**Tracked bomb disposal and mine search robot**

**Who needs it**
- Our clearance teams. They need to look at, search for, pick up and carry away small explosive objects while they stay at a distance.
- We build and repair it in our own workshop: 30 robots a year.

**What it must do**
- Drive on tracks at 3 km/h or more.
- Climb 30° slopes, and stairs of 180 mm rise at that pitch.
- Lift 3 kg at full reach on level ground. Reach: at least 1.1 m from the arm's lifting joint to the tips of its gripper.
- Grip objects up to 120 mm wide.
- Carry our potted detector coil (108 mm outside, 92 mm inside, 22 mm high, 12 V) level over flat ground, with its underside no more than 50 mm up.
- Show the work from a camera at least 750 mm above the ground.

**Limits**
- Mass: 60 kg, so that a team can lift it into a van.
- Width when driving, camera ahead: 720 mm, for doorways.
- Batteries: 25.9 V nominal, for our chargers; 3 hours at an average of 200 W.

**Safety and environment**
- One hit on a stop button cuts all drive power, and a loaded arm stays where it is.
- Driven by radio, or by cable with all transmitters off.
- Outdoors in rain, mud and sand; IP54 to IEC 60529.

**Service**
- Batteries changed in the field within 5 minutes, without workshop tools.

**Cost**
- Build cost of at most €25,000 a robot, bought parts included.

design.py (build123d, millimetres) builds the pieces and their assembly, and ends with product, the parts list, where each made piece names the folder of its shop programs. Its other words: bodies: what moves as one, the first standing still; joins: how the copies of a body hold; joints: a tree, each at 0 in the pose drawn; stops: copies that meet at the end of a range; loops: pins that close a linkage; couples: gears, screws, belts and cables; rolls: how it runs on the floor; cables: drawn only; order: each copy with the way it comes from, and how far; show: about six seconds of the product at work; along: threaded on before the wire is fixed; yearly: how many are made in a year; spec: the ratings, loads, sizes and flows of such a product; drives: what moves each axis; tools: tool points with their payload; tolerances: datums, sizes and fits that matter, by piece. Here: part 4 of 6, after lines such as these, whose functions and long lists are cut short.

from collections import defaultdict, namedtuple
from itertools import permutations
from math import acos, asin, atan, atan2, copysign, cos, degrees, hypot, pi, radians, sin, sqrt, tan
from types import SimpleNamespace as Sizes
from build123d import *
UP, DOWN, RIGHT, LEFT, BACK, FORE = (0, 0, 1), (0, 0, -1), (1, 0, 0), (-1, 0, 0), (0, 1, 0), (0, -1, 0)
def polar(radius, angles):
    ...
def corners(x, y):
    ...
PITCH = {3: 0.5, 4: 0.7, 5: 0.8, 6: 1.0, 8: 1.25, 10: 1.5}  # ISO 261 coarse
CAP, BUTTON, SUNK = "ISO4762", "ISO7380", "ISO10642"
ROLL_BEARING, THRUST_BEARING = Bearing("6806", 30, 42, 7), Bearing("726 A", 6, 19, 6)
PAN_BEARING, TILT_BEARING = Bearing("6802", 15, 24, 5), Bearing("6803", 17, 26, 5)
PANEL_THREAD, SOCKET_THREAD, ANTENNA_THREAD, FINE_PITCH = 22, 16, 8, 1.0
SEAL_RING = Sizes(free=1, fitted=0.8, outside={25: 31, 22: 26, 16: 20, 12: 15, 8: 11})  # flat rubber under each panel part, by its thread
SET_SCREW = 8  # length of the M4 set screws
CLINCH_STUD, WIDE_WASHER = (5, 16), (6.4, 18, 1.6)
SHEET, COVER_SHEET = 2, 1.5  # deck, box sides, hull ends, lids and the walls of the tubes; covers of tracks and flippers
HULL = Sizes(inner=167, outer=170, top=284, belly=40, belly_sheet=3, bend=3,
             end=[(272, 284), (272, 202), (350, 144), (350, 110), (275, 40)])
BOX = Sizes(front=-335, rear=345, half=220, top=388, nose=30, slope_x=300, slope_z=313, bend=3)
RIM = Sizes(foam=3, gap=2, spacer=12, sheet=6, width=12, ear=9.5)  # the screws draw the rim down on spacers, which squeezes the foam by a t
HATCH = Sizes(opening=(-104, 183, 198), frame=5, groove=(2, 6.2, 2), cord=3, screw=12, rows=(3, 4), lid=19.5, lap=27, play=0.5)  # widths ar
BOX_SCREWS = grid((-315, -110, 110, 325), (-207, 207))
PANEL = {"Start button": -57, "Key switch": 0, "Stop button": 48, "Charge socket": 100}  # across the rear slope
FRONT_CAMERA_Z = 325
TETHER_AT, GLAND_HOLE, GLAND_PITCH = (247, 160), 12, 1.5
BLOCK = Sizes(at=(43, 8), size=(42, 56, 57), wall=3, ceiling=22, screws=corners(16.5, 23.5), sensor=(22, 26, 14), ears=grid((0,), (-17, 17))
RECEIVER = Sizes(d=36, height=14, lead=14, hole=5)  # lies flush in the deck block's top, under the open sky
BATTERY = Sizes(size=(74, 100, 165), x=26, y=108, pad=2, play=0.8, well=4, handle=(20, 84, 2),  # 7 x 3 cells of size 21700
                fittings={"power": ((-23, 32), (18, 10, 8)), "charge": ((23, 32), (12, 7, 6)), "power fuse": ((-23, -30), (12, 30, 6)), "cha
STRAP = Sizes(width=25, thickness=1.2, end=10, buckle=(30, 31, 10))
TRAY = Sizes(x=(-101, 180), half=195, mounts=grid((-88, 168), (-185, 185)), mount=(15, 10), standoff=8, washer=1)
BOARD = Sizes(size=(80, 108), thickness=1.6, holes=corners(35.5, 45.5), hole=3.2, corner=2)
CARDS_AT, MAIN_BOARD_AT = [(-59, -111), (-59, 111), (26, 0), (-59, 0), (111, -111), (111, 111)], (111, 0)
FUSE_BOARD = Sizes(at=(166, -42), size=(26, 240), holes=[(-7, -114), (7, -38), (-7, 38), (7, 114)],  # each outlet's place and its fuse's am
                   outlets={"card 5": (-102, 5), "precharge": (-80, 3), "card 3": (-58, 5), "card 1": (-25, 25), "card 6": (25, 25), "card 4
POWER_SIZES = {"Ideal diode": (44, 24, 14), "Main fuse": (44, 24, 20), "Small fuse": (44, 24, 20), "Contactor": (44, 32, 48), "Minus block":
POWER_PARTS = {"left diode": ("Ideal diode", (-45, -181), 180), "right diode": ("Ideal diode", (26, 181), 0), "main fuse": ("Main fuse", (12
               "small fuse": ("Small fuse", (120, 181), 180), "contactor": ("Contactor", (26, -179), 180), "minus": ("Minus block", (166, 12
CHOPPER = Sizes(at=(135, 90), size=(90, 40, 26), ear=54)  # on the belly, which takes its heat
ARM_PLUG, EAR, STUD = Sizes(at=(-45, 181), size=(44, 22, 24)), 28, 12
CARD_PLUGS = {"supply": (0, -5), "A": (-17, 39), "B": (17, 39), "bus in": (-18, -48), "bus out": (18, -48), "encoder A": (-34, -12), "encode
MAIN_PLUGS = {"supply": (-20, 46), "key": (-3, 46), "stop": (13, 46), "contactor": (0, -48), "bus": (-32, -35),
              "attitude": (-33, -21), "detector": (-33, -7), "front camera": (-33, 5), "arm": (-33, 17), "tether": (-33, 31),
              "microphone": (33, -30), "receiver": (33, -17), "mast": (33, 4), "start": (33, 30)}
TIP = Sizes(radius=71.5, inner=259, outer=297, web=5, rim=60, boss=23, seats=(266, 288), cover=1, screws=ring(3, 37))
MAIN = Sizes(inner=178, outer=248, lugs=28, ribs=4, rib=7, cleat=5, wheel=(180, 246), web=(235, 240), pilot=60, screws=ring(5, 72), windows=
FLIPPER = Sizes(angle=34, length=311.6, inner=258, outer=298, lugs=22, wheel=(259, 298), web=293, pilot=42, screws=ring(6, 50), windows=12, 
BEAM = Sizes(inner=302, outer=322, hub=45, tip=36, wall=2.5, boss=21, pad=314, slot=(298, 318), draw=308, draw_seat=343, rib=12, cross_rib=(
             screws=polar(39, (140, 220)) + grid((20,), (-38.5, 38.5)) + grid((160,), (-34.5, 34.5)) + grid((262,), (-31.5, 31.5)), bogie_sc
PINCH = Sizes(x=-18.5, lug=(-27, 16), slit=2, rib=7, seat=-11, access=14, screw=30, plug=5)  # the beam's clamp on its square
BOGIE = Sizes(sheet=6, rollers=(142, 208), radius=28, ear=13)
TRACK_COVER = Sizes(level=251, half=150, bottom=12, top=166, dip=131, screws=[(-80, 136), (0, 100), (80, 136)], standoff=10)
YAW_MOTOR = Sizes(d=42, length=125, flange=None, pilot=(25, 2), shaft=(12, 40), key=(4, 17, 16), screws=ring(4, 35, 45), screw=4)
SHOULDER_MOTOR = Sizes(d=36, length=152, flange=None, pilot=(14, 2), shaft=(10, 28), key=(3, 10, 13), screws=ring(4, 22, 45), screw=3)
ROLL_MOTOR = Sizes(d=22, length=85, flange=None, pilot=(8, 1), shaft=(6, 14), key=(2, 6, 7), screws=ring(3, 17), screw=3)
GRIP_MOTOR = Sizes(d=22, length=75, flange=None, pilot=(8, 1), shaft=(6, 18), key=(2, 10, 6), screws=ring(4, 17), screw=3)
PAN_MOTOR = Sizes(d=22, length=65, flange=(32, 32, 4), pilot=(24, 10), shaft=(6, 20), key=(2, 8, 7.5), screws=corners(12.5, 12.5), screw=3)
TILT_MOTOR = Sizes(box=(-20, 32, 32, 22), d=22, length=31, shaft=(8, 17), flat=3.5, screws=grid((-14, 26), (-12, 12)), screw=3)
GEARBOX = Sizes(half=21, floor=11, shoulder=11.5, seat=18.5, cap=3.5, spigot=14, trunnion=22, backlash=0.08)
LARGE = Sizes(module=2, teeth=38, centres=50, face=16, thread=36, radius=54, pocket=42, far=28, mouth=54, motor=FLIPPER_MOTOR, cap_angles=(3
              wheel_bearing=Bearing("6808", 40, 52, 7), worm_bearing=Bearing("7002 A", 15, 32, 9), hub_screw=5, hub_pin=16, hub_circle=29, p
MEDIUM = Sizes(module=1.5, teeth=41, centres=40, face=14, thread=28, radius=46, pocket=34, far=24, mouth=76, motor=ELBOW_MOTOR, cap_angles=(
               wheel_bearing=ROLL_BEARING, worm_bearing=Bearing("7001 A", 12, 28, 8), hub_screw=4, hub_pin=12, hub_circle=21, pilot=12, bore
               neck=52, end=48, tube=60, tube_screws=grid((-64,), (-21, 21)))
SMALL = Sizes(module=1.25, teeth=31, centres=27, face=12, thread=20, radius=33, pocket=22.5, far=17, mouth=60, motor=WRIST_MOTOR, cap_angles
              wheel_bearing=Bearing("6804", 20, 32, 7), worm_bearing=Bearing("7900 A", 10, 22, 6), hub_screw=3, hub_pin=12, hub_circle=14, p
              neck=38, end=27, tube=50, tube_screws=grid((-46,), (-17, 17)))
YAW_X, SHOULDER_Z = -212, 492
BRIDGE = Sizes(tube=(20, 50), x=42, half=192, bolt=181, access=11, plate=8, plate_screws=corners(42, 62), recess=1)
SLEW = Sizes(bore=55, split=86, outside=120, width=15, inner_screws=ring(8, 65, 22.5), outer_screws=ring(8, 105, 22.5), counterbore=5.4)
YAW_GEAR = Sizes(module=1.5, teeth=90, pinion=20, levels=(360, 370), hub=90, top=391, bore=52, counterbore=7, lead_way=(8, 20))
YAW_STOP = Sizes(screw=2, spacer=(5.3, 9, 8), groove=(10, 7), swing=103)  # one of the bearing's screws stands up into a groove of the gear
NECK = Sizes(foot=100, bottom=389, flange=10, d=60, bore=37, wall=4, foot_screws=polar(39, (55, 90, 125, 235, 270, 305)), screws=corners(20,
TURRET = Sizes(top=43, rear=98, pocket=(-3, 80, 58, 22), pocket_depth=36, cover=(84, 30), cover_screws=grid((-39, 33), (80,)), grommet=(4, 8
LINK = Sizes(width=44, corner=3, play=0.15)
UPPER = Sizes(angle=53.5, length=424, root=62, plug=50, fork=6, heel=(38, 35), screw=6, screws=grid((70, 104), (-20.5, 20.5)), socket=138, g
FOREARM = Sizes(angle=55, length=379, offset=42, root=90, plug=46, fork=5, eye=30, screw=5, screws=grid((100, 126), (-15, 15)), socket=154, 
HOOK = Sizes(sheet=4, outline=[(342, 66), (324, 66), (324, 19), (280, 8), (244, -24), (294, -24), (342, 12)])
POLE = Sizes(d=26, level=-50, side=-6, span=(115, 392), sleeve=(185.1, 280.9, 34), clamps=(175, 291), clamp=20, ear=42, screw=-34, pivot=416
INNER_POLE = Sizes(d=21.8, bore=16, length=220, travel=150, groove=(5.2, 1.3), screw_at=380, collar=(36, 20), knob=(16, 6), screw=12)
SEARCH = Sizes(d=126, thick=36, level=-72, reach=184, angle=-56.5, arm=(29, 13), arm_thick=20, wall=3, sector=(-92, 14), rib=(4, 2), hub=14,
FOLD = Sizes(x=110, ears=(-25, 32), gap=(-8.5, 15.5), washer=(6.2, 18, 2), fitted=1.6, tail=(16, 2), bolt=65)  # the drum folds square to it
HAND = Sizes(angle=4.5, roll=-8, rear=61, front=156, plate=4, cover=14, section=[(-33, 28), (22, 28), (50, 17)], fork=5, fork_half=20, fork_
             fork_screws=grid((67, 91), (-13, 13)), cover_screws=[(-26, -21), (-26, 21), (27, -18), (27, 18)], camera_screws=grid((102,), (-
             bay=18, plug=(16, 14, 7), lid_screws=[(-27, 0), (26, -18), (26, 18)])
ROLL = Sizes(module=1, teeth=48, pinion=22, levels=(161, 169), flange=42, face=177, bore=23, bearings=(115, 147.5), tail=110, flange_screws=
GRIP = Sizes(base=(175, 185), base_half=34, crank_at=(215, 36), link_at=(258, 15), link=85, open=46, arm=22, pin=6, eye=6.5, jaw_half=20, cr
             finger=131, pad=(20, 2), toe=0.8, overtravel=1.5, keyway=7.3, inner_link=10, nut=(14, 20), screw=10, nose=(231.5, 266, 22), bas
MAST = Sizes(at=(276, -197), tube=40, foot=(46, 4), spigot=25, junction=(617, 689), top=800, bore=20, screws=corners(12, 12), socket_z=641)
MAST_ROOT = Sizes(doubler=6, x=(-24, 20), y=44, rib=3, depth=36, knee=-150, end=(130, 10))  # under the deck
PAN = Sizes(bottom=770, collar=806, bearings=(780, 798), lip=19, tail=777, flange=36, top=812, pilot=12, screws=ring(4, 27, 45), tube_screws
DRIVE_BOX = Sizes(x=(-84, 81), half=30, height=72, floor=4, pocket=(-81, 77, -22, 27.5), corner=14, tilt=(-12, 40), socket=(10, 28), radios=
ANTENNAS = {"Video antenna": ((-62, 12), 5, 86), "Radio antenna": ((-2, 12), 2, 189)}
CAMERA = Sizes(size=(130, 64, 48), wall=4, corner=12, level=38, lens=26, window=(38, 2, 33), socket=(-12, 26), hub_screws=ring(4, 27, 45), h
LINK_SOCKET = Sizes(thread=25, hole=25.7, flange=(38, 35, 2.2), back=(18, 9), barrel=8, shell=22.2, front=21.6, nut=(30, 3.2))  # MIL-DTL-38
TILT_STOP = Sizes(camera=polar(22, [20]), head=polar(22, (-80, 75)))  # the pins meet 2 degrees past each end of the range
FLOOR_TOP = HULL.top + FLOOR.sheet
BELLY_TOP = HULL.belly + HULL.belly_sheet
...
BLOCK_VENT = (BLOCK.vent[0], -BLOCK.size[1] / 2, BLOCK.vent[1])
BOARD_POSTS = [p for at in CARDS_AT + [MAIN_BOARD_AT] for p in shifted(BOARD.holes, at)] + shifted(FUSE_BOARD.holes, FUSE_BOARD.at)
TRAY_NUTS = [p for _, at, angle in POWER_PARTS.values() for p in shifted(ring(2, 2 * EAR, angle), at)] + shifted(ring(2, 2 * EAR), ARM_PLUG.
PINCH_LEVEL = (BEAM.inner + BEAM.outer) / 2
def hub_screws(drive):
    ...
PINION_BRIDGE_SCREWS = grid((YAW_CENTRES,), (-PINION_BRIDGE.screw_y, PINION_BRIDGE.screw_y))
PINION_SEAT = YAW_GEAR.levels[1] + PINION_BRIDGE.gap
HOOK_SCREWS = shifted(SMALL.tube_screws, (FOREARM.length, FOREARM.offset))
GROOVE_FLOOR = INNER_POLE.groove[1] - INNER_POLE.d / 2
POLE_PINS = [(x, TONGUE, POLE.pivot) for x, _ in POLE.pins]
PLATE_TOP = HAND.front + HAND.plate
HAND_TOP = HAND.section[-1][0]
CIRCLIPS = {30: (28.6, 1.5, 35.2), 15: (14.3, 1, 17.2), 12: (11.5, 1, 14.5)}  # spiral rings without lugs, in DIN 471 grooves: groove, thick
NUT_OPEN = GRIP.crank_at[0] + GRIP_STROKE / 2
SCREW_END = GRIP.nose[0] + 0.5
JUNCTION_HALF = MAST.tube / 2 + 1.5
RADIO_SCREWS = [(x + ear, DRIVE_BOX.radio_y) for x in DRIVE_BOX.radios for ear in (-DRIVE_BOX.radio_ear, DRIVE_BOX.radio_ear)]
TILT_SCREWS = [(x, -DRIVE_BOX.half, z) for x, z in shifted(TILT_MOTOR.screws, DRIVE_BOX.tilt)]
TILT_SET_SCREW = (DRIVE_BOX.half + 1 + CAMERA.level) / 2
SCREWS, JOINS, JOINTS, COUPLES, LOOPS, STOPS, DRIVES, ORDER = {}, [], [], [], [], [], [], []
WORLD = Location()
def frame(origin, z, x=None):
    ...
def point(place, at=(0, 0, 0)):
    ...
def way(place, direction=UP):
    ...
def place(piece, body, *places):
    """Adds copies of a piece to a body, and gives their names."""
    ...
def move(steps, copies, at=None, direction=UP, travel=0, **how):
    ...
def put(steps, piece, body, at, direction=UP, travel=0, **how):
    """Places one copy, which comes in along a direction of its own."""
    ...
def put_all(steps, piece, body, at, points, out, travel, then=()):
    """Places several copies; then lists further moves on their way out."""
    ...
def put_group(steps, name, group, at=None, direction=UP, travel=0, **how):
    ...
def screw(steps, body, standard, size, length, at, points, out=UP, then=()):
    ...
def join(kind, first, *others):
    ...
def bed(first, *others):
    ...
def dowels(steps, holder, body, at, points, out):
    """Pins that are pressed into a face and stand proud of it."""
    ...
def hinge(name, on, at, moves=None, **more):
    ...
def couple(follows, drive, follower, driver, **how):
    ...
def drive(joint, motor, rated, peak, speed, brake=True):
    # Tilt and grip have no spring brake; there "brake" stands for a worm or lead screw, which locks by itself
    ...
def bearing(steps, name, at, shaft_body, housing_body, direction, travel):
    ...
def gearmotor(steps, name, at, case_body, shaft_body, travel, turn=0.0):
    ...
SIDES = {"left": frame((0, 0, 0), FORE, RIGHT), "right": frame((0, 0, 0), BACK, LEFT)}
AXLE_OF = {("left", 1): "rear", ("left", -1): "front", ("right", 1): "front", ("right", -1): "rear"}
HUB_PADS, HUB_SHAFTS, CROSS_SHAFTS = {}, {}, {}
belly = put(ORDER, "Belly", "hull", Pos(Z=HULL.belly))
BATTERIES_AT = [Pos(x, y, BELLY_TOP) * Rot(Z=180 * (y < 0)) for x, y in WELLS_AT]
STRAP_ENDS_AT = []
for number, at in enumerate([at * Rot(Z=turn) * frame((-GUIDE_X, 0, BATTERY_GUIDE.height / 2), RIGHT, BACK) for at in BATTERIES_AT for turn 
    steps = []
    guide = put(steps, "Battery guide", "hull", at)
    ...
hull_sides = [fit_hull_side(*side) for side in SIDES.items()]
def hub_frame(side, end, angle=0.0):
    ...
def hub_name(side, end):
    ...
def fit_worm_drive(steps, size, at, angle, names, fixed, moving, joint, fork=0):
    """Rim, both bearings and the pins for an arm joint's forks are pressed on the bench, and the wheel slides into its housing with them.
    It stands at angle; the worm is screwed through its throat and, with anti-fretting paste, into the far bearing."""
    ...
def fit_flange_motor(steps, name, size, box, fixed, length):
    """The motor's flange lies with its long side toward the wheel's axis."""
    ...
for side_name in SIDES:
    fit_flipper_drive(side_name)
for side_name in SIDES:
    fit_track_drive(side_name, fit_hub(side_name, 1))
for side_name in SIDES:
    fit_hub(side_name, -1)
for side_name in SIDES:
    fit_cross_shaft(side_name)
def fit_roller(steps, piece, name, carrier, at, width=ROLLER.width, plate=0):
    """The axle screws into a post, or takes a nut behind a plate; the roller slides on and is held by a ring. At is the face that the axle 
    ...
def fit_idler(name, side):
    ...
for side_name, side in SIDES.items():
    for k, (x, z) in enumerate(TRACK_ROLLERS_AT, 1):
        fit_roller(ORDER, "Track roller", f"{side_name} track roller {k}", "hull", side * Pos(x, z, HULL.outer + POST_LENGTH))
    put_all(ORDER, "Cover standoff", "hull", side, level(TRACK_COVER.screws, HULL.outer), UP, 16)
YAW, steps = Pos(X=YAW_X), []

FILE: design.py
yaw_motor = gearmotor(steps, "Yaw gearmotor", YAW * Pos(YAW_CENTRES, 0, BRIDGE_TOP), "hull", "yaw pinion", 45, 180 / YAW_GEAR.pinion)
screw(steps, "hull", CAP, 4, 16, YAW, level(shifted(YAW_MOTOR.screws, (YAW_CENTRES, 0)), BRIDGE_TOP + BRIDGE.plate))
for x in (-BRIDGE.x, BRIDGE.x):
    put(steps, "Bridge tube", "hull", YAW * Pos(x, 0, (FLOOR_TOP + BRIDGE_TOP) / 2) * Rot(Z=90), DOWN, 20)
screw(steps, "hull", CAP, 6, 10, YAW, level(BRIDGE.plate_screws, BRIDGE_TOP - SHEET), DOWN, [(0, 0, -BRIDGE.tube[1])])

bearing(steps, "Yaw bearing", YAW * Pos(Z=SLEW_Z), "turret", "hull", UP, 40)
stop_at, ledge = SLEW.outer_screws[YAW_STOP.screw], SLEW_Z + SLEW.width - SLEW.counterbore
screw(steps, "hull", CAP, 5, 16, YAW, level([at for at in SLEW.outer_screws if at != stop_at], ledge))
put(steps, "Stop sleeve", "hull", YAW * Pos(*stop_at, ledge), UP, 10)
screw(steps, "hull", CAP, 5, 25, YAW, [(*stop_at, ledge + YAW_STOP.spacer[2])])
yaw_pinion_at = YAW * Pos(YAW_CENTRES, 0, YAW_GEAR.levels[0] - 7.5) * Rot(Z=180 / YAW_GEAR.pinion)
yaw_pinion = put(steps, "Yaw pinion", "yaw pinion", yaw_pinion_at, UP, 25)
join("glue", yaw_motor[1], yaw_pinion)
yaw_gear = put(steps, "Yaw gear", "turret", YAW, UP, 25)
screw(steps, "turret", CAP, 5, 35, YAW, level(SLEW.inner_screws, YAW_GEAR.top - YAW_GEAR.counterbore))
outboard, PINION_AT = [], YAW * Pos(X=YAW_CENTRES)
pinion_bridge = put(outboard, "Pinion bridge", "hull", PINION_AT)
rings = bearing(outboard, "Pinion bearing", PINION_AT * Pos(Z=PINION_SEAT), "yaw pinion", "hull", DOWN, 30)
join("press", pinion_bridge, rings[1])
join("glue", yaw_motor[1], rings[0])  # it slides onto the h6 shaft with retaining compound, as the pinion does, so that no press loads the motor's bearings
put_group(steps, "pinion bridge", outboard, YAW, UP, 35)
screw(steps, "hull", CAP, 5, 16, YAW, level(PINION_BRIDGE_SCREWS, BRIDGE_TOP), DOWN)
put_group(ORDER, "yaw bridge", steps, YAW, UP, 90)
screw(ORDER, "hull", CAP, 6, 14, WORLD, level(BRIDGE_BOLTS, FLOOR_TOP + SHEET), UP, [(0, 0, BRIDGE.tube[1])])
put_all(ORDER, "Lock nut M6", "hull", WORLD, level(BRIDGE_BOLTS, HULL.top), DOWN, 12)
hinge("yaw", "hull", YAW * Pos(Z=SLEW_Z), "turret", range=[-100, 100])
hinge("yaw pinion", "hull", yaw_pinion_at)
couple("yaw pinion", "yaw", yaw_pinion, yaw_gear, ratio=-YAW_GEAR.teeth / YAW_GEAR.pinion)
drive("yaw", yaw_motor, 40, 65, 20)  # 10 N m x 4.5 x 0.9

# ---------------------------------------------------------------- Mast and equipment box, both TIG welded
MAST_AT, mast = Pos(*MAST.at), []
junction = put(mast, "Mast junction", "hull", MAST_AT)
lower_mast, upper_mast = put(mast, "Lower mast tube", "hull", MAST_AT, DOWN, 20), put(mast, "Upper mast tube", "hull", MAST_AT, UP, 20)
join("weld", junction, lower_mast, upper_mast, put(mast, "Post tube", "hull", Pos(*POST_AT), DOWN, 40))
mast_foot = put(mast, "Mast foot", "hull", MAST_AT * Pos(Z=BOX.top), DOWN, 35)
join("weld", lower_mast, mast_foot)

box, UNDER_DECK = [], BOX.top - SHEET
hatch_frame = put(box, "Hatch frame", "hull", Pos(Z=UNDER_DECK - HATCH.frame))
decks = [put(box, piece, "hull", WORLD, UP, 110) for piece in ("Front deck", "Rear deck")]
doubler = put(box, "Mast doubler", "hull", MAST_AT * Pos(Z=UNDER_DECK - MAST_ROOT.doubler), DOWN, 100)
mast_rib = put(box, "Mast rib", "hull", frame((MAST.at[0] + MAST_ROOT.x[0] - MAST_ROOT.rib, 0, UNDER_DECK), RIGHT, BACK), FORE, 100)
box_sides = [put(box, "Box side", "hull", frame((0, y, 0), FORE, RIGHT), UP if y < 0 else DOWN, 20) for y in (SHEET - BOX.half, BOX.half)]
rim = put(box, "Box rim", "hull", Pos(Z=FLOOR_TOP + RIM.gap), DOWN, 20)
for part in (hatch_frame, rim):
    join("weld", part, *decks, *box_sides)
for part in decks:
    join("weld", part, *box_sides)
join("weld", decks[1], doubler, mast_rib)
join("weld", mast_rib, box_sides[0])
join("press", hatch_frame, *put_all(box, "Lid receptacle", "hull", WORLD, level(hatch_screws(), UNDER_DECK), UP, 20))
put(box, "Post boot", "hull", Pos(*POST_AT, BOX.top), UP, 10)
put_group(box, "mast", mast, WORLD, UP, 20)
bed(decks[1], mast_foot)
screw(box, "hull", CAP, 5, 16, MAST_AT, level(MAST.screws, UNDER_DECK - MAST_ROOT.doubler), DOWN, [(0, 30, 0), (0, 0, -120)])


def fit_sealed(steps, piece, thread_size, body, wall, behind):
    """A threaded unit on its sealing ring; gives the unit's place."""
    at = wall * Pos(Z=SEAL_RING.fitted)
    put(steps, f"Sealing ring M{thread_size}", body, wall, UP, 10)
    put(steps, piece, body, at, UP, behind)
    return at


def fit_through_wall(steps, piece, thread_size, body, wall, behind=40):
    at = fit_sealed(steps, piece, thread_size, body, wall, behind)
    put(steps, f"Panel nut M{thread_size}", body, wall * frame((0, 0, -SHEET), DOWN), UP, behind)
    return at


PANEL_AT = {name: fit_through_wall(box, name, SOCKET_THREAD if name == "Charge socket" else PANEL_THREAD, "hull", frame(slope_point(name), SLOPE_OUT, BACK)) for name in PANEL}
FRONT_CAMERA_AT = fit_through_wall(box, "Front camera", PANEL_THREAD, "hull", frame((BOX.front, 0, FRONT_CAMERA_Z), LEFT))
TETHER_SOCKET_AT = fit_through_wall(box, "Tether socket", SOCKET_THREAD, "hull", Pos(*TETHER_AT, BOX.top), 20)
put(ORDER, "Brake chopper", "hull", Pos(*CHOPPER.at, BELLY_TOP) * Rot(Z=90), UP, 260)
put_all(ORDER, "Lock nut M5", "hull", WORLD, level(CHOPPER_STUDS, BELLY_TOP + 3), UP, 15)
put_all(ORDER, "Tray mount", "hull", WORLD, level(TRAY.mounts, FLOOR_TOP), UP, 10)
put_all(ORDER, "Bonded seal M4", "hull", WORLD, level(TRAY.mounts, HULL.top), DOWN, 10)
screw(ORDER, "hull", BUTTON, 4, 8, WORLD, level(TRAY.mounts, HULL.top - TRAY.washer), DOWN)
put(ORDER, "Box gasket", "hull", Pos(Z=FLOOR_TOP), UP, 120)
put_all(ORDER, "Gasket spacer", "hull", WORLD, level(BOX_SCREWS, FLOOR_TOP), UP, 10)
put_group(ORDER, "equipment box", box, WORLD, UP, 120)
screw(ORDER, "hull", BUTTON, 6, 12, WORLD, level(BOX_SCREWS, HULL.top), DOWN)

# ---------------------------------------------------------------- Batteries and electronics go in through the hatch
for at in BATTERIES_AT:
    join("glue", belly, put(ORDER, "Battery pad", "hull", at, UP, 360))
    put(ORDER, "Battery", "hull", at * Pos(Z=BATTERY.pad), UP, 360)
    put(ORDER, "Battery strap", "hull", at, in_place="opened")
for at in STRAP_ENDS_AT:
    put(ORDER, "Lock nut M5", "hull", at * Pos(Z=STRAP.thickness), UP, 15)

steps = []
tray = put(steps, "Tray", "hull", Pos(Z=TRAY_TOP - SHEET))
join("press", tray, *put_all(steps, "Board standoff", "hull", WORLD, level(BOARD_POSTS, TRAY_TOP - SHEET), UP, 10))
join("press", tray, *put_all(steps, "Clinch nut M4", "hull", WORLD, level(TRAY_NUTS, TRAY_TOP - SHEET), DOWN, 10))
for piece, (x, y) in [("Motor card", at) for at in CARDS_AT] + [("Main board", MAIN_BOARD_AT), ("Fuse board", FUSE_BOARD.at)]:
    put(steps, piece, "hull", Pos(x, y, BOARD_Z), UP, 20)
screw(steps, "hull", BUTTON, 3, 8, WORLD, level(BOARD_POSTS, BOARD_Z + BOARD.thickness))
for piece, at, angle in POWER_PARTS.values():
    put(steps, piece, "hull", Pos(*at, TRAY_TOP) * Rot(Z=angle), UP, 20)
put(steps, "Arm plug", "hull", Pos(*ARM_PLUG.at, TRAY_TOP), UP, 20)
screw(steps, "hull", BUTTON, 4, 8, WORLD, level(TRAY_NUTS, TRAY_TOP + 3))
put_group(ORDER, "electronics tray", steps, WORLD, UP, 100)
screw(ORDER, "hull", BUTTON, 4, 6, WORLD, level(TRAY.mounts, TRAY_TOP))

block_at, steps, lid = Pos(*BLOCK.at, BOX.top), [], []
deck_block = put(steps, "Deck block", "hull", block_at)
put(steps, "Attitude sensor", "hull", block_at * frame((0, 0, BLOCK.ceiling), DOWN, BACK), UP, 45)
screw(steps, "hull", BUTTON, 3, 8, block_at, level(BLOCK.ears, BLOCK.ceiling - 3), DOWN)
join("glue", deck_block, put(steps, "Satellite receiver", "hull", block_at * Pos(Z=BLOCK.size[2] - RECEIVER.height), UP, 20))
join("press", deck_block, put(steps, "Vent", "hull", block_at * frame(BLOCK_VENT, FORE), UP, 10))
bed(put(lid, "Deck lid", "hull", Pos(Z=UNDER_DECK)), deck_block)
put(lid, "Grommet", "hull", block_at, UP, 10)
put_group(lid, "deck block", steps, WORLD, UP, 20)
screw(lid, "hull", BUTTON, 3, 8, block_at, level(BLOCK.screws, -SHEET), DOWN)
put(ORDER, "Hatch cord", "hull", Pos(Z=UNDER_DECK - HATCH.groove[2] + HATCH.cord / 2), UP, 10)
put_group(ORDER, "deck lid", lid, WORLD, UP, 20)
put_all(ORDER, "Lid screw", "hull", WORLD, level(hatch_screws(), BOX.top), UP, 12)

# ---------------------------------------------------------------- Main wheels and tracks
# Off their pilots, both wheels hang 12 mm inward on their shafts' waists, which gives the track the slack to go over their rims.
MAIN_TRACKS, ROAD_WHEELS = {}, []
for side_name, side in SIDES.items():
    wheels_at = {hub_name(side_name, end): hub_frame(side_name, end, hub_clocking(end).main) for end in (-1, 1)}
    main_wheels = [put(ORDER, "Main wheel", body, at, UP, 145) for body, at in wheels_at.items()]
    ROAD_WHEELS += [list(pair) for pair in zip(wheels_at, main_wheels)]
    MAIN_TRACKS[side_name] = put(ORDER, "Main track", "hull", side, in_place="threaded")
    for body, at in wheels_at.items():
        screw(ORDER, body, BUTTON, 6, 12, at, level(MAIN.screws, MAIN.web[1]))
    fit_idler(side_name, side)
    put(ORDER, "Track cover", "hull", side * Pos(Z=TRACK_COVER.level), UP, 80)
    screw(ORDER, "hull", BUTTON, 5, 12, side, level(TRACK_COVER.screws, TRACK_COVER.level + COVER_SHEET))
    couple(hub_name(side_name, -1), hub_name(side_name, 1), *main_wheels, belt=MAIN_TRACKS[side_name])


# ---------------------------------------------------------------- Flippers
FLIPPER_BELTS = []


def fit_flipper(side, end):
    clock, hub, axle, steps, inner = hub_clocking(end), hub_name(side, end), AXLE_OF[side, end], [], []
    at, body, name = hub_frame(side, end, clock.flipper), f"{axle} flippers", f"{axle} {side}"
    wheel = put(ORDER, "Flipper wheel", hub, hub_frame(side, end, clock.wheel), UP, 70)
    screw(ORDER, hub, BUTTON, 4, 16, hub_frame(side, end, clock.wheel), level(FLIPPER.screws, FLIPPER.wheel[1]))
    beam = put(steps, "Flipper beam", body, at)
    bogie_at, bogie = at * (Pos(Z=BEAM.inner - BOGIE.sheet) if end > 0 else frame((0, 0, BEAM.inner), DOWN, RIGHT)), []
    put(bogie, "Bogie", body, bogie_at)
    for k, (u, v) in enumerate(BOGIE_AXLES, 1):
        fit_roller(bogie, "Road roller", f"{name} roller {k}", body, at * frame((u, v * end, BEAM.inner - BOGIE.sheet), DOWN, RIGHT), plate=BOGIE.sheet)
    put_group(steps, f"{name} bogie", bogie, at, DOWN, 20)
    screw(steps, body, BUTTON, 6, 16, at, level(BEAM.bogie_screws, BEAM.inner - BOGIE.sheet), DOWN)
    tip_at, tip = at * Pos(X=FLIPPER.length), f"{name} tip wheel"
    tip_wheel = put(inner, "Tip wheel", tip, tip_at)
    for z, direction in zip(TIP.seats, (DOWN, UP)):
        join("press", tip_wheel, bearing(inner, "Tip bearing", tip_at * Pos(Z=z), body, tip, direction, 20)[1])
    put(inner, "Tip axle", body, tip_at, UP, 40)
    screw(inner, body, BUTTON, 8, 12, tip_at, [(0, 0, TIP.seats[0] - 0.1)], DOWN)
    put(inner, "Tip cover", tip, tip_at * Pos(Z=TIP.inner), DOWN, 10)
    screw(inner, tip, BUTTON, 3, 10, tip_at, level(TIP.screws, TIP.inner), DOWN)
    put_group(steps, tip, inner, at, DOWN, 30)
    screw(steps, body, CAP, 4, 35, at, [(BEAM.draw_seat, 0, BEAM.draw)], RIGHT)
    put(steps, "Washer M10", body, tip_at * Pos(Z=BEAM.pad), UP, 12)
    put(steps, "Thin nut M10", body, tip_at * Pos(Z=BEAM.pad + 2), UP, 12)
    put_group(ORDER, f"{name} flipper", steps, at, UP, 70)
    screw(ORDER, body, CAP, 8, PINCH.screw, at, [(PINCH.x, PINCH.seat, PINCH_LEVEL)], FORE, [(0, -15, 0)])  # with a feeler between collar and bearing: the square is longer than the hull's scatter
    join("clamp", CROSS_SHAFTS[body], beam)
    wall = sqrt(BEAM.hub ** 2 - (PINCH.x - PINCH.access / 2) ** 2)
    join("press", beam, put(ORDER, "Access plug", body, at * frame((PINCH.x, PINCH.plug - wall, PINCH_LEVEL), FORE), UP, 20))
    FLIPPER_BELTS.append(put(ORDER, "Flipper belt", body, at, in_place="threaded"))  # with the tip wheel slid back it has 27 mm of slack
    put(ORDER, "Flipper cover", body, at * Pos(Z=BEAM.outer), UP, 10)
    screw(ORDER, body, BUTTON, 4, 10, at, level(BEAM.screws, BEAM.outer + COVER_SHEET))
    hinge(tip, body, tip_at * Pos(Z=FLIPPER_MID))
    couple(tip, hub, tip_wheel, wheel, belt=FLIPPER_BELTS[-1])


for side_name, end in AXLE_OF:
    fit_flipper(side_name, end)

# ---------------------------------------------------------------- Arm. Each link's frame has X along it and Z toward the far side
SHOULDER = frame((YAW_X - LARGE.centres, 0, SHOULDER_Z), BACK, UP)
UPPER_ARM = SHOULDER * Rot(Z=UPPER.angle - 90)
ELBOW = UPPER_ARM * Pos(UPPER.length, -MEDIUM.centres)
ELBOW_BEND = UPPER.angle + FOREARM.angle
FORE_ARM = ELBOW * Rot(Z=-ELBOW_BEND)
FORE_TUBE = FORE_ARM * Pos(Y=FOREARM.offset)
WRIST = FORE_TUBE * Pos(FOREARM.length, SMALL.centres) * Rot(X=180)
WRIST_BEND = FOREARM.angle - HAND.angle
HAND_FORK = WRIST * Rot(Z=-WRIST_BEND) * Rot(X=180)
HAND_AT = HAND_FORK * frame((0, 0, 0), RIGHT, BACK)
FLANGE = HAND_AT * Rot(Z=HAND.roll)
GRIPPER = FLANGE * frame((0, 0, 0), RIGHT, UP)

steps, neck, NECK_AT = [], [], YAW * Pos(Z=NECK.bottom)
shoulder_box = fit_worm_drive(steps, LARGE, SHOULDER, UPPER.angle - 90, ("Turret", "Large", "Shoulder wheel"), "turret", "upper arm", "shoulder", UPPER.fork)
neck_copy = put(neck, "Neck", "turret", NECK_AT)
join("press", neck_copy, put(neck, "V-ring", "turret", YAW * Pos(Z=BOX.top), UP, 60))
GLAND_AT = fit_sealed(neck, "Cable gland", GLAND_HOLE, "turret", NECK_AT * Pos(*NECK.gland, NECK.flange) * Rot(Z=30), 12)
shoulder_motor = gearmotor(neck, "Shoulder gearmotor", shoulder_box.mouth * Pos(Z=-NECK.wall), "turret", shoulder_box.body, 80, shoulder_box.turn)
screw(neck, "turret", CAP, 3, 10, NECK_AT, level(SHOULDER_MOTOR.screws, NECK_HEIGHT + 1))
put_group(steps, "neck", neck, WORLD, DOWN, 35)
screw(steps, "turret", CAP, 5, 50, NECK_AT, level(NECK.screws, NECK.counterbore), DOWN)
bed(shoulder_box.case, neck_copy, put(steps, "Turret cover", "turret", SHOULDER * Pos(Z=GEARBOX.half), UP, 10))
screw(steps, "turret", BUTTON, 3, 8, SHOULDER, level(TURRET.cover_screws, GEARBOX.half + SHEET))
put(steps, "Grommet", "turret", SHOULDER * Pos(*TURRET.grommet, GEARBOX.half + SHEET), UP, 10)
put_group(ORDER, "turret", steps, WORLD, UP, 100)
bed(neck_copy, yaw_gear)
screw(ORDER, "turret", CAP, 5, 16, NECK_AT, level(NECK.foot_screws, NECK.flange))


def fit_forks(piece, body, at, thickness, size, screws, screw_size, screw_length):
    """Two plates join a link to the trunnions of its worm wheel."""
    for side in (-1, 1):
        face = side * (GEARBOX.trunnion + thickness)
        put(ORDER, piece, body, at * Pos(Z=min(face, side * GEARBOX.trunnion)), (0, 0, side), 12)
        screw(ORDER, body, BUTTON, size.hub_screw, size.hub_pin, at, level(hub_screws(size), face), (0, 0, side))
        screw(ORDER, body, BUTTON, screw_size, screw_length, at, level(screws, face), (0, 0, side))


LINK_SOCKET_AT = {}


def fit_link(steps, label, link, size, body, at, tube, housing, gearbox):
    """The gearbox with its motor is bonded into the far end of the tube; the harness's socket and the plug go into its root, through which the motor comes out again."""
    put_group(steps, f"{label} gearbox", gearbox, at, RIGHT, size.motor.length + 35)
    join("glue", tube, housing)  # toughened epoxy on etched faces fills and seals the spigot's play; the elbow's peak of 80 N m shears it with 1 MPa
    wall = at * Pos(link.socket, 0, LINK.width / 2 - SHEET) * Rot(Z=180)
    LINK_SOCKET_AT[body], socket = wall * Pos(Z=-SEAL_RING.fitted), []
    put(socket, "Link socket", body, LINK_SOCKET_AT[body])
    put(socket, f"Sealing ring M{LINK_SOCKET.thread}", body, LINK_SOCKET_AT[body], UP, 25)
    put_group(steps, f"{label} socket", socket, path=[way(at, (0, 0, -LINK_SOCKET.front - 1)), way(at, (link.root - link.socket - 25, 0, 0))])
    put(steps, "Jam nut M25", body, wall * Pos(Z=SHEET) * Rot(Z=90), UP, 25)
    bed(tube, put(steps, f"{label} plug", body, at, LEFT, link.plug + 10))
    put(steps, "Grommet", body, at * Pos(link.grommet, 0, LINK.width / 2), UP, 10)
    join("press", tube, put(steps, "Vent", body, at * Pos(*link.vent, LINK.width / 2), UP, 10))


steps, gearbox = [], []
POLE_AT = UPPER_ARM * frame((0, POLE.side, POLE.level), RIGHT, BACK)
upper_tube = put(steps, "Upper arm tube", "upper arm", UPPER_ARM)
pole_clamps = [put(steps, piece, "upper arm", POLE_AT * Pos(Z=z - POLE.clamp / 2), FORE, 10) for piece, z in zip(("Pole clamp", "Pole saddle"), POLE.clamps)]
join("weld", upper_tube, *pole_clamps)
elbow_box = fit_worm_drive(gearbox, MEDIUM, ELBOW, -ELBOW_BEND, ("Elbow housing", "Elbow", "Elbow wheel"), "upper arm", "forearm", "elbow", FOREARM.fork)
elbow_motor = fit_flange_motor(gearbox, "Elbow gearmotor", MEDIUM, elbow_box, "upper arm", 10)
fit_link(steps, "Upper arm", UPPER, MEDIUM, "upper arm", UPPER_ARM, upper_tube, elbow_box.case, gearbox)
for side in (-1, 1):
    screw(steps, "upper arm", BUTTON, 4, 8, UPPER_ARM, level(shifted(MEDIUM.tube_screws, (UPPER.length, 0)), side * LINK.width / 2), (0, 0, side))
for piece, (x, length, _) in (("Arm buffer", (UPPER.buffer[0] + UPPER.buffer[1] / 2, *UPPER.buffer[1:])), ("Rest pad", UPPER.pad)):
    join("glue", upper_tube, put(steps, piece, "upper arm", UPPER_ARM * frame((x, MEDIUM.tube / 2, 0), BACK, RIGHT), UP, 10))
put_group(ORDER, "upper arm", steps, UPPER_ARM, RIGHT, 40)
fit_forks("Shoulder fork", "upper arm", UPPER_ARM, UPPER.fork, LARGE, UPPER.screws, UPPER.screw, 16)
put(ORDER, "Link plug", "upper arm", LINK_SOCKET_AT["upper arm"], UP, 15)
hinge("shoulder", "turret", SHOULDER, "upper arm", range=[-35 - UPPER.angle, 110 - UPPER.angle])
drive("shoulder", shoulder_motor, 110, 150, 10)  # 7 N m x 38 x 0.42; the stretched arm asks 81 with its payload

steps, gearbox = [], []
forearm_tube = put(steps, "Forearm tube", "forearm", FORE_TUBE)
join("tie", forearm_tube, put(steps, "Forearm strap", "forearm", FORE_TUBE * Pos(X=FOREARM.strap[0]), in_place="tied"))
wrist_box = fit_worm_drive(gearbox, SMALL, WRIST, -WRIST_BEND, ("Wrist housing", "Wrist", "Wrist wheel"), "forearm", "hand", "wrist pitch", HAND.fork)
wrist_motor = fit_flange_motor(gearbox, "Wrist gearmotor", SMALL, wrist_box, "forearm", 10)
fit_link(steps, "Forearm", FOREARM, SMALL, "forearm", FORE_TUBE, forearm_tube, wrist_box.case, gearbox)
screw(steps, "forearm", BUTTON, 4, 8, FORE_ARM, level(HOOK_SCREWS, -LINK.width / 2), DOWN)
put(steps, "Rake hook", "forearm", FORE_ARM * Pos(Z=LINK.width / 2), UP, 10)
screw(steps, "forearm", BUTTON, 4, 12, FORE_ARM, level(HOOK_SCREWS, LINK.width / 2 + HOOK.sheet))
put_group(ORDER, "forearm", steps, FORE_ARM, RIGHT, 40)
fit_forks("Elbow fork", "forearm", FORE_ARM, FOREARM.fork, MEDIUM, shifted(FOREARM.screws, (0, FOREARM.offset)), FOREARM.screw, 16)
put(ORDER, "Link plug", "forearm", LINK_SOCKET_AT["forearm"], UP, 15)
hinge("elbow", "upper arm", ELBOW, "forearm", range=[ELBOW_BEND - 140, ELBOW_BEND + 30])
drive("elbow", elbow_motor, 58, 80, 15)  # 3.4 N m x 41 x 0.42; it asks 43

steps, cartridge = [], []
hand_housing = put(steps, "Hand housing", "hand", HAND_AT)
join("press", hand_housing, put(steps, "Cable bung", "hand", HAND_AT * frame((HAND_TOP, 0, HAND.riser), RIGHT), UP, 10))
put(cartridge, "Roll motor plate", "hand", HAND_AT)
roll_turn = 180 / ROLL.pinion - HAND.roll * ROLL.teeth / ROLL.pinion
roll_motor = gearmotor(cartridge, "Roll gearmotor", HAND_AT * Pos(ROLL_CENTRES, 0, HAND.front), "hand", "roll pinion", 20, roll_turn)
screw(cartridge, "hand", SUNK, 3, 10, HAND_AT, level(shifted(ROLL_MOTOR.screws, (ROLL_CENTRES, 0)), PLATE_TOP))
roll_pinion_at = HAND_AT * Pos(ROLL_CENTRES, 0, ROLL.levels[0] - 0.5) * Rot(Z=roll_turn)
roll_pinion = put(cartridge, "Roll pinion", "roll pinion", roll_pinion_at, UP, 15)
join("glue", roll_motor[1], roll_pinion)
spindle = put(cartridge, "Roll spindle", "gripper", FLANGE, UP, 65)
front_rings = bearing(cartridge, "Roll bearing", HAND_AT * Pos(Z=ROLL.bearings[1]), "gripper", "hand", DOWN, 50)
put(cartridge, "Roll sleeve", "hand", HAND_AT * Pos(Z=ROLL.bearings[0] + ROLL_BEARING.width), DOWN, 45)
join("press", spindle, front_rings[0], bearing(cartridge, "Roll bearing", HAND_AT * Pos(Z=ROLL.bearings[0]), "gripper", "hand", DOWN, 20)[0])
join("snap", spindle, put(cartridge, "Roll circlip", "gripper", FLANGE * Pos(Z=ROLL.bearings[0] - CIRCLIPS[ROLL_BEARING.bore][1]), DOWN, 10))
put_group(steps, "roll cartridge", cartridge, HAND_AT, UP, 90)
roll_cover = put(steps, "Roll gear cover", "hand", HAND_AT, UP, 25)
screw(steps, "hand", CAP, 4, 20, HAND_AT, level(HAND.cover_screws, PLATE_TOP + HAND.cover - 5))
join("glue", roll_cover, put(steps, "Felt ring", "hand", HAND_AT * Pos(Z=PLATE_TOP + HAND.cover), UP, 10))
slip_ring = place("Slip ring stator", "hand", HAND_AT) + place("Slip ring rotor", "gripper", FLANGE)
move(steps, slip_ring, HAND_AT, DOWN, 45)
join("glue", hand_housing, slip_ring[0])
ROLL_TAIL, HAND_LID_AT = HAND.front - ROLL_MOTOR.length, HAND_AT * frame((0, 0, HAND.rear), DOWN, RIGHT)
join("glue", roll_motor[0], put(steps, "Hand plug", "hand", HAND_AT * frame((ROLL_CENTRES, 0, ROLL_TAIL), DOWN, RIGHT), UP, 15))  # on foam tape
bed(hand_housing, put(steps, "Hand lid", "hand", HAND_LID_AT, UP, 10))
screw(steps, "hand", SUNK, 3, 6, HAND_LID_AT, level(HAND.lid_screws, SHEET))
put(steps, "Hand grommet", "hand", HAND_LID_AT * Pos(ROLL_CENTRES, 0, SHEET), UP, 10)
WRIST_CAMERA_AT = HAND_AT * Pos(HAND_TOP, 0, HAND.camera_screws[0][0])
put(steps, "Wrist camera", "hand", WRIST_CAMERA_AT, RIGHT, 10)
screw(steps, "hand", BUTTON, 3, 8, HAND_AT, [(HAND_TOP + 3, w, u) for u, w in HAND.camera_screws], RIGHT)
put_group(ORDER, "hand", steps, HAND_AT, UP, 40)
fit_forks("Wrist fork", "hand", HAND_FORK, HAND.fork, SMALL, HAND.fork_screws, 4, 12)
hinge("wrist pitch", "forearm", WRIST, "hand", range=[WRIST_BEND - 140, WRIST_BEND + 90])
drive("wrist pitch", wrist_motor, 23, 32, 20)  # 1.8 N m x 31 x 0.42; it asks 17
hinge("wrist roll", "hand", FLANGE * Pos(Z=ROLL.bearings[1]), "gripper")
hinge("roll pinion", "hand", roll_pinion_at)
couple("roll pinion", "wrist roll", roll_pinion, spindle, ratio=-ROLL.teeth / ROLL.pinion)
drive("wrist roll", roll_motor, 5, 7.5, 45)  # 2.5 N m x 48 / 22 x 0.92

# ---------------------------------------------------------------- Gripper
steps = []
put(steps, "Gripper base", "gripper", FLANGE)
grip_motor = gearmotor(steps, "Grip gearmotor", FLANGE * Pos(Z=ROLL.face), "gripper", "lead screw", 25)
screw(steps, "gripper", CAP, 3, 14, FLANGE, level(GRIP_MOTOR.screws, GRIP.base[1]))
put_group(ORDER, "gripper base", steps, FLANGE, UP, 85)
screw(ORDER, "gripper", CAP, 5, 16, FLANGE, level(ROLL.flange_screws, GRIP.base[1]))
put(ORDER, "Thrust washer", "gripper", FLANGE * Pos(Z=GRIP.base[1]), UP, 15)
steps = []
lead_screw = put(steps, "Lead screw", "lead screw", FLANGE)
grip_nut = put(steps, "Grip nut", "grip nut", GRIPPER * Pos(X=NUT_OPEN), RIGHT, 30)
join("press", lead_screw, bearing(steps, "Thrust bearing", FLANGE * Pos(Z=SCREW_END), "lead screw", "gripper", UP, 12)[0])
put_group(ORDER, "lead screw with nut", steps, FLANGE, UP, 15)
nose = put(ORDER, "Gripper nose", "gripper", GRIPPER, RIGHT, 15)
plates = []
for side in (-1, 1):
    face = side * (FRAME_HALF + GRIP.plate)
    plates.append(put(ORDER, "Gripper plate", "gripper", GRIPPER * Pos(Z=min(face, side * FRAME_HALF)), (0, 0, side), 10))
    screw(ORDER, "gripper", BUTTON, 4, 10, GRIPPER, level(GRIP.base_screws + GRIP.nose_screws, face), (0, 0, side))
hinge("lead screw", "gripper", FLANGE * Pos(Z=SCREW_END))
JOINTS.append({"name": "grip", "type": "slide", "on": "gripper", "moves": "grip nut", "at": point(GRIPPER, (NUT_OPEN, 0, 0)), "axis": way(GRIPPER, LEFT), "range": [0, GRIP_STROKE]})
STOPS += [{"joint": "grip", "at": 0, "between": [grip_nut, nose]}]  # shutting, it ends where the pads meet
couple("lead screw", "grip", lead_screw, grip_nut, ratio=360 / PITCH[GRIP.screw])
drive("grip", grip_motor, 1200, 1600, 4)  # 1.1 N m on M10 with a friction of 0.12; each jaw presses with 140 N


def fit_finger(name, at):
    crank, link, jaw, steps, inner = f"{name} crank", f"{name} link", f"{name} jaw", [], []
    crank_at, link_at = (at * Pos(*p) * Rot(Z=GRIP.open) for p in (GRIP.crank_at, GRIP.link_at))
    jaw_at = link_at * Pos(X=GRIP.link) * Rot(Z=-GRIP.open)
    jaw_copy = put(steps, "Jaw", jaw, jaw_at)
    join("glue", jaw_copy, put(steps, "Jaw pad", jaw, jaw_at * Rot(Z=-JAW_TOE) * frame(((GRIP.pad[0] + GRIP.finger) / 2, -GRIP.eye, 0), FORE, RIGHT), UP, 10))
    put(steps, "Inner link", link, link_at, LEFT, 30)
    join("press", jaw_copy, put(steps, "Knurled pin 6x40", jaw, jaw_at * Pos(Z=-GRIP.jaw_half), UP, 45))
    cranks = [put(steps, "Crank", crank, crank_at * Pos(Z=z), UP if z > 0 else DOWN, 10) for z in (GRIP.jaw_half, -GRIP.jaw_half - GRIP.crank)]
    pins = put_all(steps, "Knurled pin 6x50", crank, crank_at, level([(GRIP.link, 0), CRANK_PIN], -GRIP.jaw_half - GRIP.crank), UP, 55)
    put_group(ORDER, f"{name} finger", steps, at, BACK, 60)
    pivots = put_all(ORDER, "Knurled pin 6x56", "gripper", at, level([GRIP.crank_at, GRIP.link_at], -28), UP, 65)
    for k in (0, 1):
        join("press", cranks[k], *pins)
        join("press", plates[k], *pivots)
    hinge(crank, "gripper", crank_at)
    hinge(link, "gripper", link_at)
    hinge(jaw, crank, crank_at * Pos(X=GRIP.link))
    LOOPS.append({"between": [jaw, link], "at": point(jaw_at), "axis": way(at)})
    LOOPS.append({"between": ["grip nut", crank], "type": "slot", "at": point(crank_at, (*CRANK_PIN, 0)), "axis": way(at), "along": way(at, BACK)})


fit_finger("left", GRIPPER)
fit_finger("right", GRIPPER * Rot(X=180))

# ---------------------------------------------------------------- Mine detector
sleeve = put(ORDER, "Pole sleeve", "upper arm", POLE_AT, FORE, 40)
pole = put(ORDER, "Detector pole", "upper arm", POLE_AT, UP, 290)
join("glue", pole, sleeve)
join("clamp", pole, pole_clamps[0])
screw(ORDER, "upper arm", CAP, 5, 16, POLE_AT, [(POLE.screw, -9, POLE.clamps[0])], FORE)
join("glue", pole, put(ORDER, "Pole collar", "upper arm", POLE_AT, UP, 30))

inner_pole, pole_end = put(ORDER, "Inner pole", "inner pole", POLE_AT, UP, INNER_POLE.length + 5), put(ORDER, "Pole end", "inner pole", POLE_AT, UP, 35)
join("glue", inner_pole, pole_end)
dowels(ORDER, pole_end, "inner pole", POLE_AT, POLE_PINS, FORE)
thumb_screw = put(ORDER, "Thumb screw", "upper arm", POLE_AT * frame((GROOVE_FLOOR - INNER_POLE.screw, 0, INNER_POLE.screw_at), LEFT), UP, 15)
SEARCH_AT, steps = UPPER_ARM * Pos(POLE.pivot, POLE.side, SEARCH.level) * Rot(Z=SEARCH.angle), []
FOLD_AT = SEARCH_AT * frame((FOLD.x, 0, SEARCH.arm_thick / 2), BACK)
search_head = put(steps, "Search head", "search head", SEARCH_AT)
join("glue", search_head, put(steps, "Search coil", "search head", SEARCH_AT * Pos(SEARCH.reach, 0, 5 + SEARCH.wall), UP, 35),
     put(steps, "Search head lid", "search head", SEARCH_AT * Pos(SEARCH.reach, 0, SEARCH.thick - SHEET), UP, 10))
fold_washers = [put(steps, "Friction washer", "inner pole", FOLD_AT * Pos(Z=y - side * FOLD.fitted / 2 - FOLD.washer[2] / 2), (0, 0, side), 8) for y, side in zip(FOLD.gap, (-1, 1))]
search_arm = put(steps, "Search arm", "inner pole", SEARCH_AT, LEFT, 35)
put(steps, "Nylon bolt", "inner pole", FOLD_AT * frame((0, 0, FOLD.ears[0]), DOWN), UP, FOLD.bolt + 3)
put(steps, "Nylon nut", "inner pole", FOLD_AT * Pos(Z=FOLD.ears[1]), UP, 12)
put_group(ORDER, "search head", steps, SEARCH_AT, DOWN, 40)
put(ORDER, "Wide washer M6", "inner pole", SEARCH_AT * frame((0, 0, 0), DOWN), UP, 10)
put(ORDER, "Disc spring", "inner pole", SEARCH_AT * frame((0, 0, -WIDE_WASHER[2]), DOWN), UP, 10)  # drawn flat, as the screw presses it; it keeps 550 N on the plastic
screw(ORDER, "inner pole", BUTTON, 6, 35, SEARCH_AT, [(0, 0, -WIDE_WASHER[2] - SEARCH.spring[2])], DOWN)
# To search, the pole is drawn out and the drum folded by hand. With the search arm plumb the coil lies level, 39 mm over the ground, and the yaw sweeps it.
JOINTS.append({"name": "pole", "type": "slide", "on": "upper arm", "moves": "inner pole", "at": point(POLE_AT, (0, 0, INNER_POLE.screw_at)), "axis": way(POLE_AT),
               "range": [0, INNER_POLE.travel], "holds_by": [thumb_screw, inner_pole]})
hinge("coil fold", "inner pole", FOLD_AT, "search head", range=[0, 90], holds_by=[fold_washers[0], search_head])
STOPS += [{"joint": "pole", "at": 0, "between": [pole_end, pole]}, {"joint": "pole", "at": INNER_POLE.travel, "between": [inner_pole, thumb_screw]}]
STOPS += [{"joint": "coil fold", "at": angle, "between": [search_head, search_arm]} for angle in (0, 90)]
SEARCH_POSE = {"shoulder": -90 - SEARCH.angle - UPPER.angle, "elbow": ELBOW_BEND + 30, "pole": INNER_POLE.travel, "coil fold": 90}

# ---------------------------------------------------------------- Pan and tilt head
HEAD_AT = MAST_AT * Pos(Z=PAN.top)
TILT = HEAD_AT * frame((DRIVE_BOX.tilt[0], 0, DRIVE_BOX.tilt[1]), FORE, RIGHT)
CAMERA_AT = TILT * Pos(Z=CAMERA.level)
steps = []
pan_housing = put(steps, "Pan housing", "hull", MAST_AT)
bed(upper_mast, pan_housing)
dowels(steps, pan_housing, "hull", MAST_AT, [(PAN.stop, PAN.stop, PAN.collar)], UP)  # meets the head's pin at 172 degrees either way
upper_rings = bearing(steps, "Pan bearing", MAST_AT * Pos(Z=PAN.bearings[1]), "head", "hull", DOWN, 40)
pan_spindle = put(steps, "Pan spindle", "head", MAST_AT, UP, 35)  # a tube in the still open bore backs the upper bearing's inner ring
put(steps, "Pan sleeve", "hull", MAST_AT * Pos(Z=PAN.bearings[0] + PAN_BEARING.width), DOWN, 35)
lower_rings = bearing(steps, "Pan bearing", MAST_AT * Pos(Z=PAN.bearings[0]), "head", "hull", DOWN, 20)
join("press", pan_spindle, upper_rings[0], lower_rings[0])
join("snap", pan_spindle, put(steps, "Pan circlip", "head", MAST_AT * Pos(Z=PAN.bearings[0] - CIRCLIPS[PAN_BEARING.bore][1]), DOWN, 15))
pan_motor = gearmotor(steps, "Pan gearmotor", MAST_AT * Pos(Z=PAN.bottom), "hull", "head", 25)
screw(steps, "hull", CAP, 3, 10, MAST_AT, level(PAN_MOTOR.screws, PAN.bottom - PAN_MOTOR.flange[2]), DOWN)
put_group(ORDER, "pan unit", steps, WORLD, UP, 105)
for side in (-1, 1):
    screw(ORDER, "hull", BUTTON, 4, 8, MAST_AT, [(x, side * MAST.tube / 2, z) for x, z in PAN.tube_screws], (0, side, 0))
fit_sealed(ORDER, "Microphone", SOCKET_THREAD, "hull", Pos(*POST_AT, MAST.junction[1]), 15)
steps = []
head_housing = put(steps, "Head housing", "head", HEAD_AT)
dowels(steps, head_housing, "head", HEAD_AT, [(-PAN.stop, -PAN.stop, 0)], DOWN)
dowels(steps, head_housing, "head", TILT, level(TILT_STOP.head, DRIVE_BOX.half), UP)
put_group(ORDER, "head housing", steps, WORLD, UP, 10)
screw(ORDER, "head", CAP, 3, 8, HEAD_AT, level(PAN.screws, DRIVE_BOX.floor))
tilt_motor = place("Tilt gearmotor", "head", TILT * Pos(Z=-DRIVE_BOX.pocket[2])) + place("Tilt gearmotor shaft", "camera", TILT * Pos(Z=-DRIVE_BOX.pocket[2]))
move(ORDER, tilt_motor, path=[[0, 20, 0], [0, 0, 70]])
screw(ORDER, "head", SUNK, 3, 12, HEAD_AT, TILT_SCREWS, FORE)
steps = []
tilt_hub = put(steps, "Tilt hub", "camera", TILT)
tilt_rings = bearing(steps, "Tilt bearing", TILT * Pos(Z=DRIVE_BOX.half - TILT_BEARING.width), "camera", "head", DOWN, 10)
join("press", tilt_hub, tilt_rings[0])
put_group(ORDER, "tilt hub", steps, TILT, UP, 20)
join("glue", head_housing, tilt_rings[1])  # the hub covers the outer ring, which therefore slides into an H7 seat with retaining compound
put(ORDER, "Set screw M4x8", "camera", TILT * frame((0, TILT_MOTOR.flat + SET_SCREW, TILT_SET_SCREW), BACK), UP, 16)
steps = []
camera_housing = put(steps, "Camera housing", "camera", CAMERA_AT)
dowels(steps, camera_housing, "camera", CAMERA_AT, level(TILT_STOP.camera, 0), DOWN)
put_group(ORDER, "camera housing", steps, CAMERA_AT, UP, 10)
screw(ORDER, "camera", CAP, 3, 10, CAMERA_AT, level(CAMERA.hub_screws, CAMERA.wall))
put(ORDER, "Zoom camera", "camera", CAMERA_AT, UP, 50)
screw(ORDER, "camera", BUTTON, 3, 8, CAMERA_AT, [(x, -CAMERA.size[1] / 2, CAMERA.lens) for x in CAMERA.module_screws], FORE)
join("glue", camera_housing, put(ORDER, "Camera window", "camera", CAMERA_AT * frame((CAMERA.window[1] - CAMERA.size[0] / 2, 0, CAMERA.lens), LEFT), UP, 10))
bed(camera_housing, put(ORDER, "Camera lid", "camera", CAMERA_AT * Pos(Z=CAMERA.size[2]), UP, 10))
screw(ORDER, "camera", BUTTON, 3, 8, CAMERA_AT, level(CAMERA_LID_SCREWS, CAMERA.size[2] + SHEET))
for piece, x in zip(("Video sender", "Radio modem"), DRIVE_BOX.radios):
    put(ORDER, piece, "head", HEAD_AT * Pos(x, DRIVE_BOX.radio_y, DRIVE_BOX.floor), UP, 75)
screw(ORDER, "head", CAP, 3, 6, HEAD_AT, level(RADIO_SCREWS, DRIVE_BOX.floor + 3))
steps, LID_AT = [], HEAD_AT * Pos(Z=DRIVE_BOX.height)
bed(head_housing, put(steps, "Head lid", "head", LID_AT))
for piece, (at, _, _) in ANTENNAS.items():
    fit_through_wall(steps, piece, ANTENNA_THREAD, "head", LID_AT * Pos(*at, SHEET), 12)
put_group(ORDER, "head lid", steps, WORLD, UP, 15)
screw(ORDER, "head", BUTTON, 3, 8, LID_AT, level(DRIVE_LID_SCREWS, SHEET))
SOCKET_AT = {"hull": MAST_AT * frame((JUNCTION_HALF, 0, MAST.socket_z), RIGHT, DOWN), "head": HEAD_AT * frame((DRIVE_BOX.x[1], *DRIVE_BOX.socket), RIGHT, DOWN),
             "camera": CAMERA_AT * frame((CAMERA.size[0] / 2, *CAMERA.socket), RIGHT)}
for body, wall in SOCKET_AT.items():
    SOCKET_AT[body] = fit_sealed(ORDER, "Socket", SOCKET_THREAD, body, wall, 12)
    put(ORDER, "Elbow plug" if body == "head" else "Straight plug", body, SOCKET_AT[body], UP, 15)
hinge("pan", "hull", MAST_AT * Pos(Z=PAN.bearings[1]), "head", range=[-170, 170])
hinge("tilt", "head", TILT * Pos(Z=DRIVE_BOX.half), "camera", range=[-90, 45])  # over the short post the controller keeps it under 60 degrees up, to clear the microphone
drive("pan", pan_motor, 1.2, 2, 45, brake=False)
drive("tilt", tilt_motor, 1.2, 2.4, 30)


# ================================================================ Cables
# Rail          Source                                       Feeds
# 25.9 V 50 A   each pack, through the fuse in its top       its own ideal diode, so that a full pack cannot charge a flat one; the minus block is the return
# 29.4 V 10 A   charge socket, a pair of poles for each pack that pack's own charge port, behind its second fuse
# 25.9 V 40 A   both diodes, through the main fuse           contactor, small fuse. These leads are 6 mm2, and no stud takes more than two lugs under its lock nut
# 25.9 V 7.5 A  small fuse                                   main board, key switch
# 25.9 V 4 A    run line, behind key, fuse and stop button   contactor's coil and, by the bus cable, nine brakes (2.8 A at 29.4 V) and the gates that enable the bridges; precharge through 4.7 ohm
# 25.9 V 40 A   contactor, closed once the cards have 90%    fuse board: cards 1 and 6 25 A, 2 10 A, 4 7.5 A, 3 and 5 5 A (4 mm2); precharge lead 3 A (0.5 mm2); chopper 20 A, which burns all that the motors give back
# 25.9 V 2 A    behind key and a fuse of its own             the main board's four converters (0.9 A at 21 V)
# 12 V 1 A      main board, arm rail                         detector coil and wrist camera, by a PTC each
# 12 V 1 A      main board, camera rail                      zoom camera, front camera and start button's lamp, by a PTC each
# 12 V 1 A      main board, radio rail, switched             modem and video sender, by a PTC each
# 5 V 1 A       main board                                   its controller, attitude sensor, satellite receiver, microphone
# 5 V 1 A       each motor card                              its controller, and its absolute encoders on an RS-485 line of their own; an RS-485 bus links the cards
# Each motor's cable holds its two power cores, its encoder's four and, where it has one, its brake's two. Each card has two bridges of 30 A peak with a shunt, and two brake outputs. Motors and their blade fuses:
# card 1 right track 20 A, front flippers 10 A; 2 yaw 3 A, shoulder 5 A; 3 wrist roll 1 A, grip 1 A; 4 elbow 3 A, wrist pitch 2 A; 5 pan 1 A, tilt 1 A; 6 left track 20 A, rear flippers 10 A.
# Cards 3 and 4 and the wrist camera's line meet in the arm plug. The harness has 22 cores of ETFE, 5.8 mm across under its screen and sheath: 8 for the motors (AWG 22 and 24),
# 5 for the brakes, 2 for the encoders' supply, 2 pairs for their lines and 3 for the camera (AWG 28). It plugs into each link, drops a branch at its motor,
# and reaches the hand's plug with 13 cores; the slip ring plugs into the grip motor. It is drawn from motor to motor
# All three cameras' pictures come to the main board, which sends one to the video sender or the tether. A bridge in the tether's plug switches sender and modem off.
# The mast cables (card 5, main board) meet in the mast's socket, with 16 cores. Cables in the box are tied in bundles round the tray's wells, but drawn singly
CABLES = []
RED_LEAD, BLACK_LEAD = "#a82018 rubber", "black rubber"


def run(body, at, radius, *corners):
    """Points and directions along straight legs that are joined by bends."""
    corners = [Vector(c) for c in corners]
    legs = [(b - a).normalized() for a, b in zip(corners, corners[1:])]
    stops = [(corners[0], legs[0])]
    for corner, before, after in zip(corners[1:], legs, legs[1:]):
        cut = radius * tan(radians(before.get_angle(after)) / 2)
        stops += [(corner - before * cut, before), (corner + after * cut, after)]
    stops.append((corners[-1], legs[-1]))
    return [[body, point(at, p), way(at, w)] for k, (p, w) in enumerate(stops) if not k or (p - stops[k - 1][0]).length > 0.5]


def via(body, at, where, direction):
    return [[body, point(at, where), way(at, Vector(direction).normalized())]]


def cable(d, *runs, finish=BLACK_LEAD):
    CABLES.append({"d": d, "finish": finish, "through": [stop for part in runs for stop in part]})


def lead(d, *corners, finish=BLACK_LEAD):
    cable(d, run("hull", WORLD, 3.6 * d, *corners), finish=finish)


def rise(at, height):
    """From a plug or stud straight up to the height at which its cable crosses the box."""
    return [at, (*at[:2], height)]


def on_board(board_at, plug_at, dx):
    return (board_at[0] + plug_at[0] + dx, board_at[1] + plug_at[1], BOARD_Z + BOARD.thickness)


def card(number, plug, dx=0.0):
    return on_board(CARDS_AT[number - 1], CARD_PLUGS[plug], dx)


def main(plug, dx=0.0):
    return on_board(MAIN_BOARD_AT, MAIN_PLUGS[plug], dx)


def outlet(name, dx=0.0):
    return on_board(FUSE_BOARD.at, (0, FUSE_BOARD.outlets[name][0] if name != "inlet" else 0), dx)


def stud(name, side):
    """Current comes in at side -1, and leaves at side 1."""
    piece, at, angle = POWER_PARTS[name]
    return (*shifted(polar(side * STUD, [angle]), at)[0], TRAY_TOP + POWER_SIZES[piece][2] + 10)


WELL_CORNERS = [corner for at in WELLS_AT for corner in shifted(corners(WELL[0] / 2 + 8, WELL[1] / 2 + 8), at)]
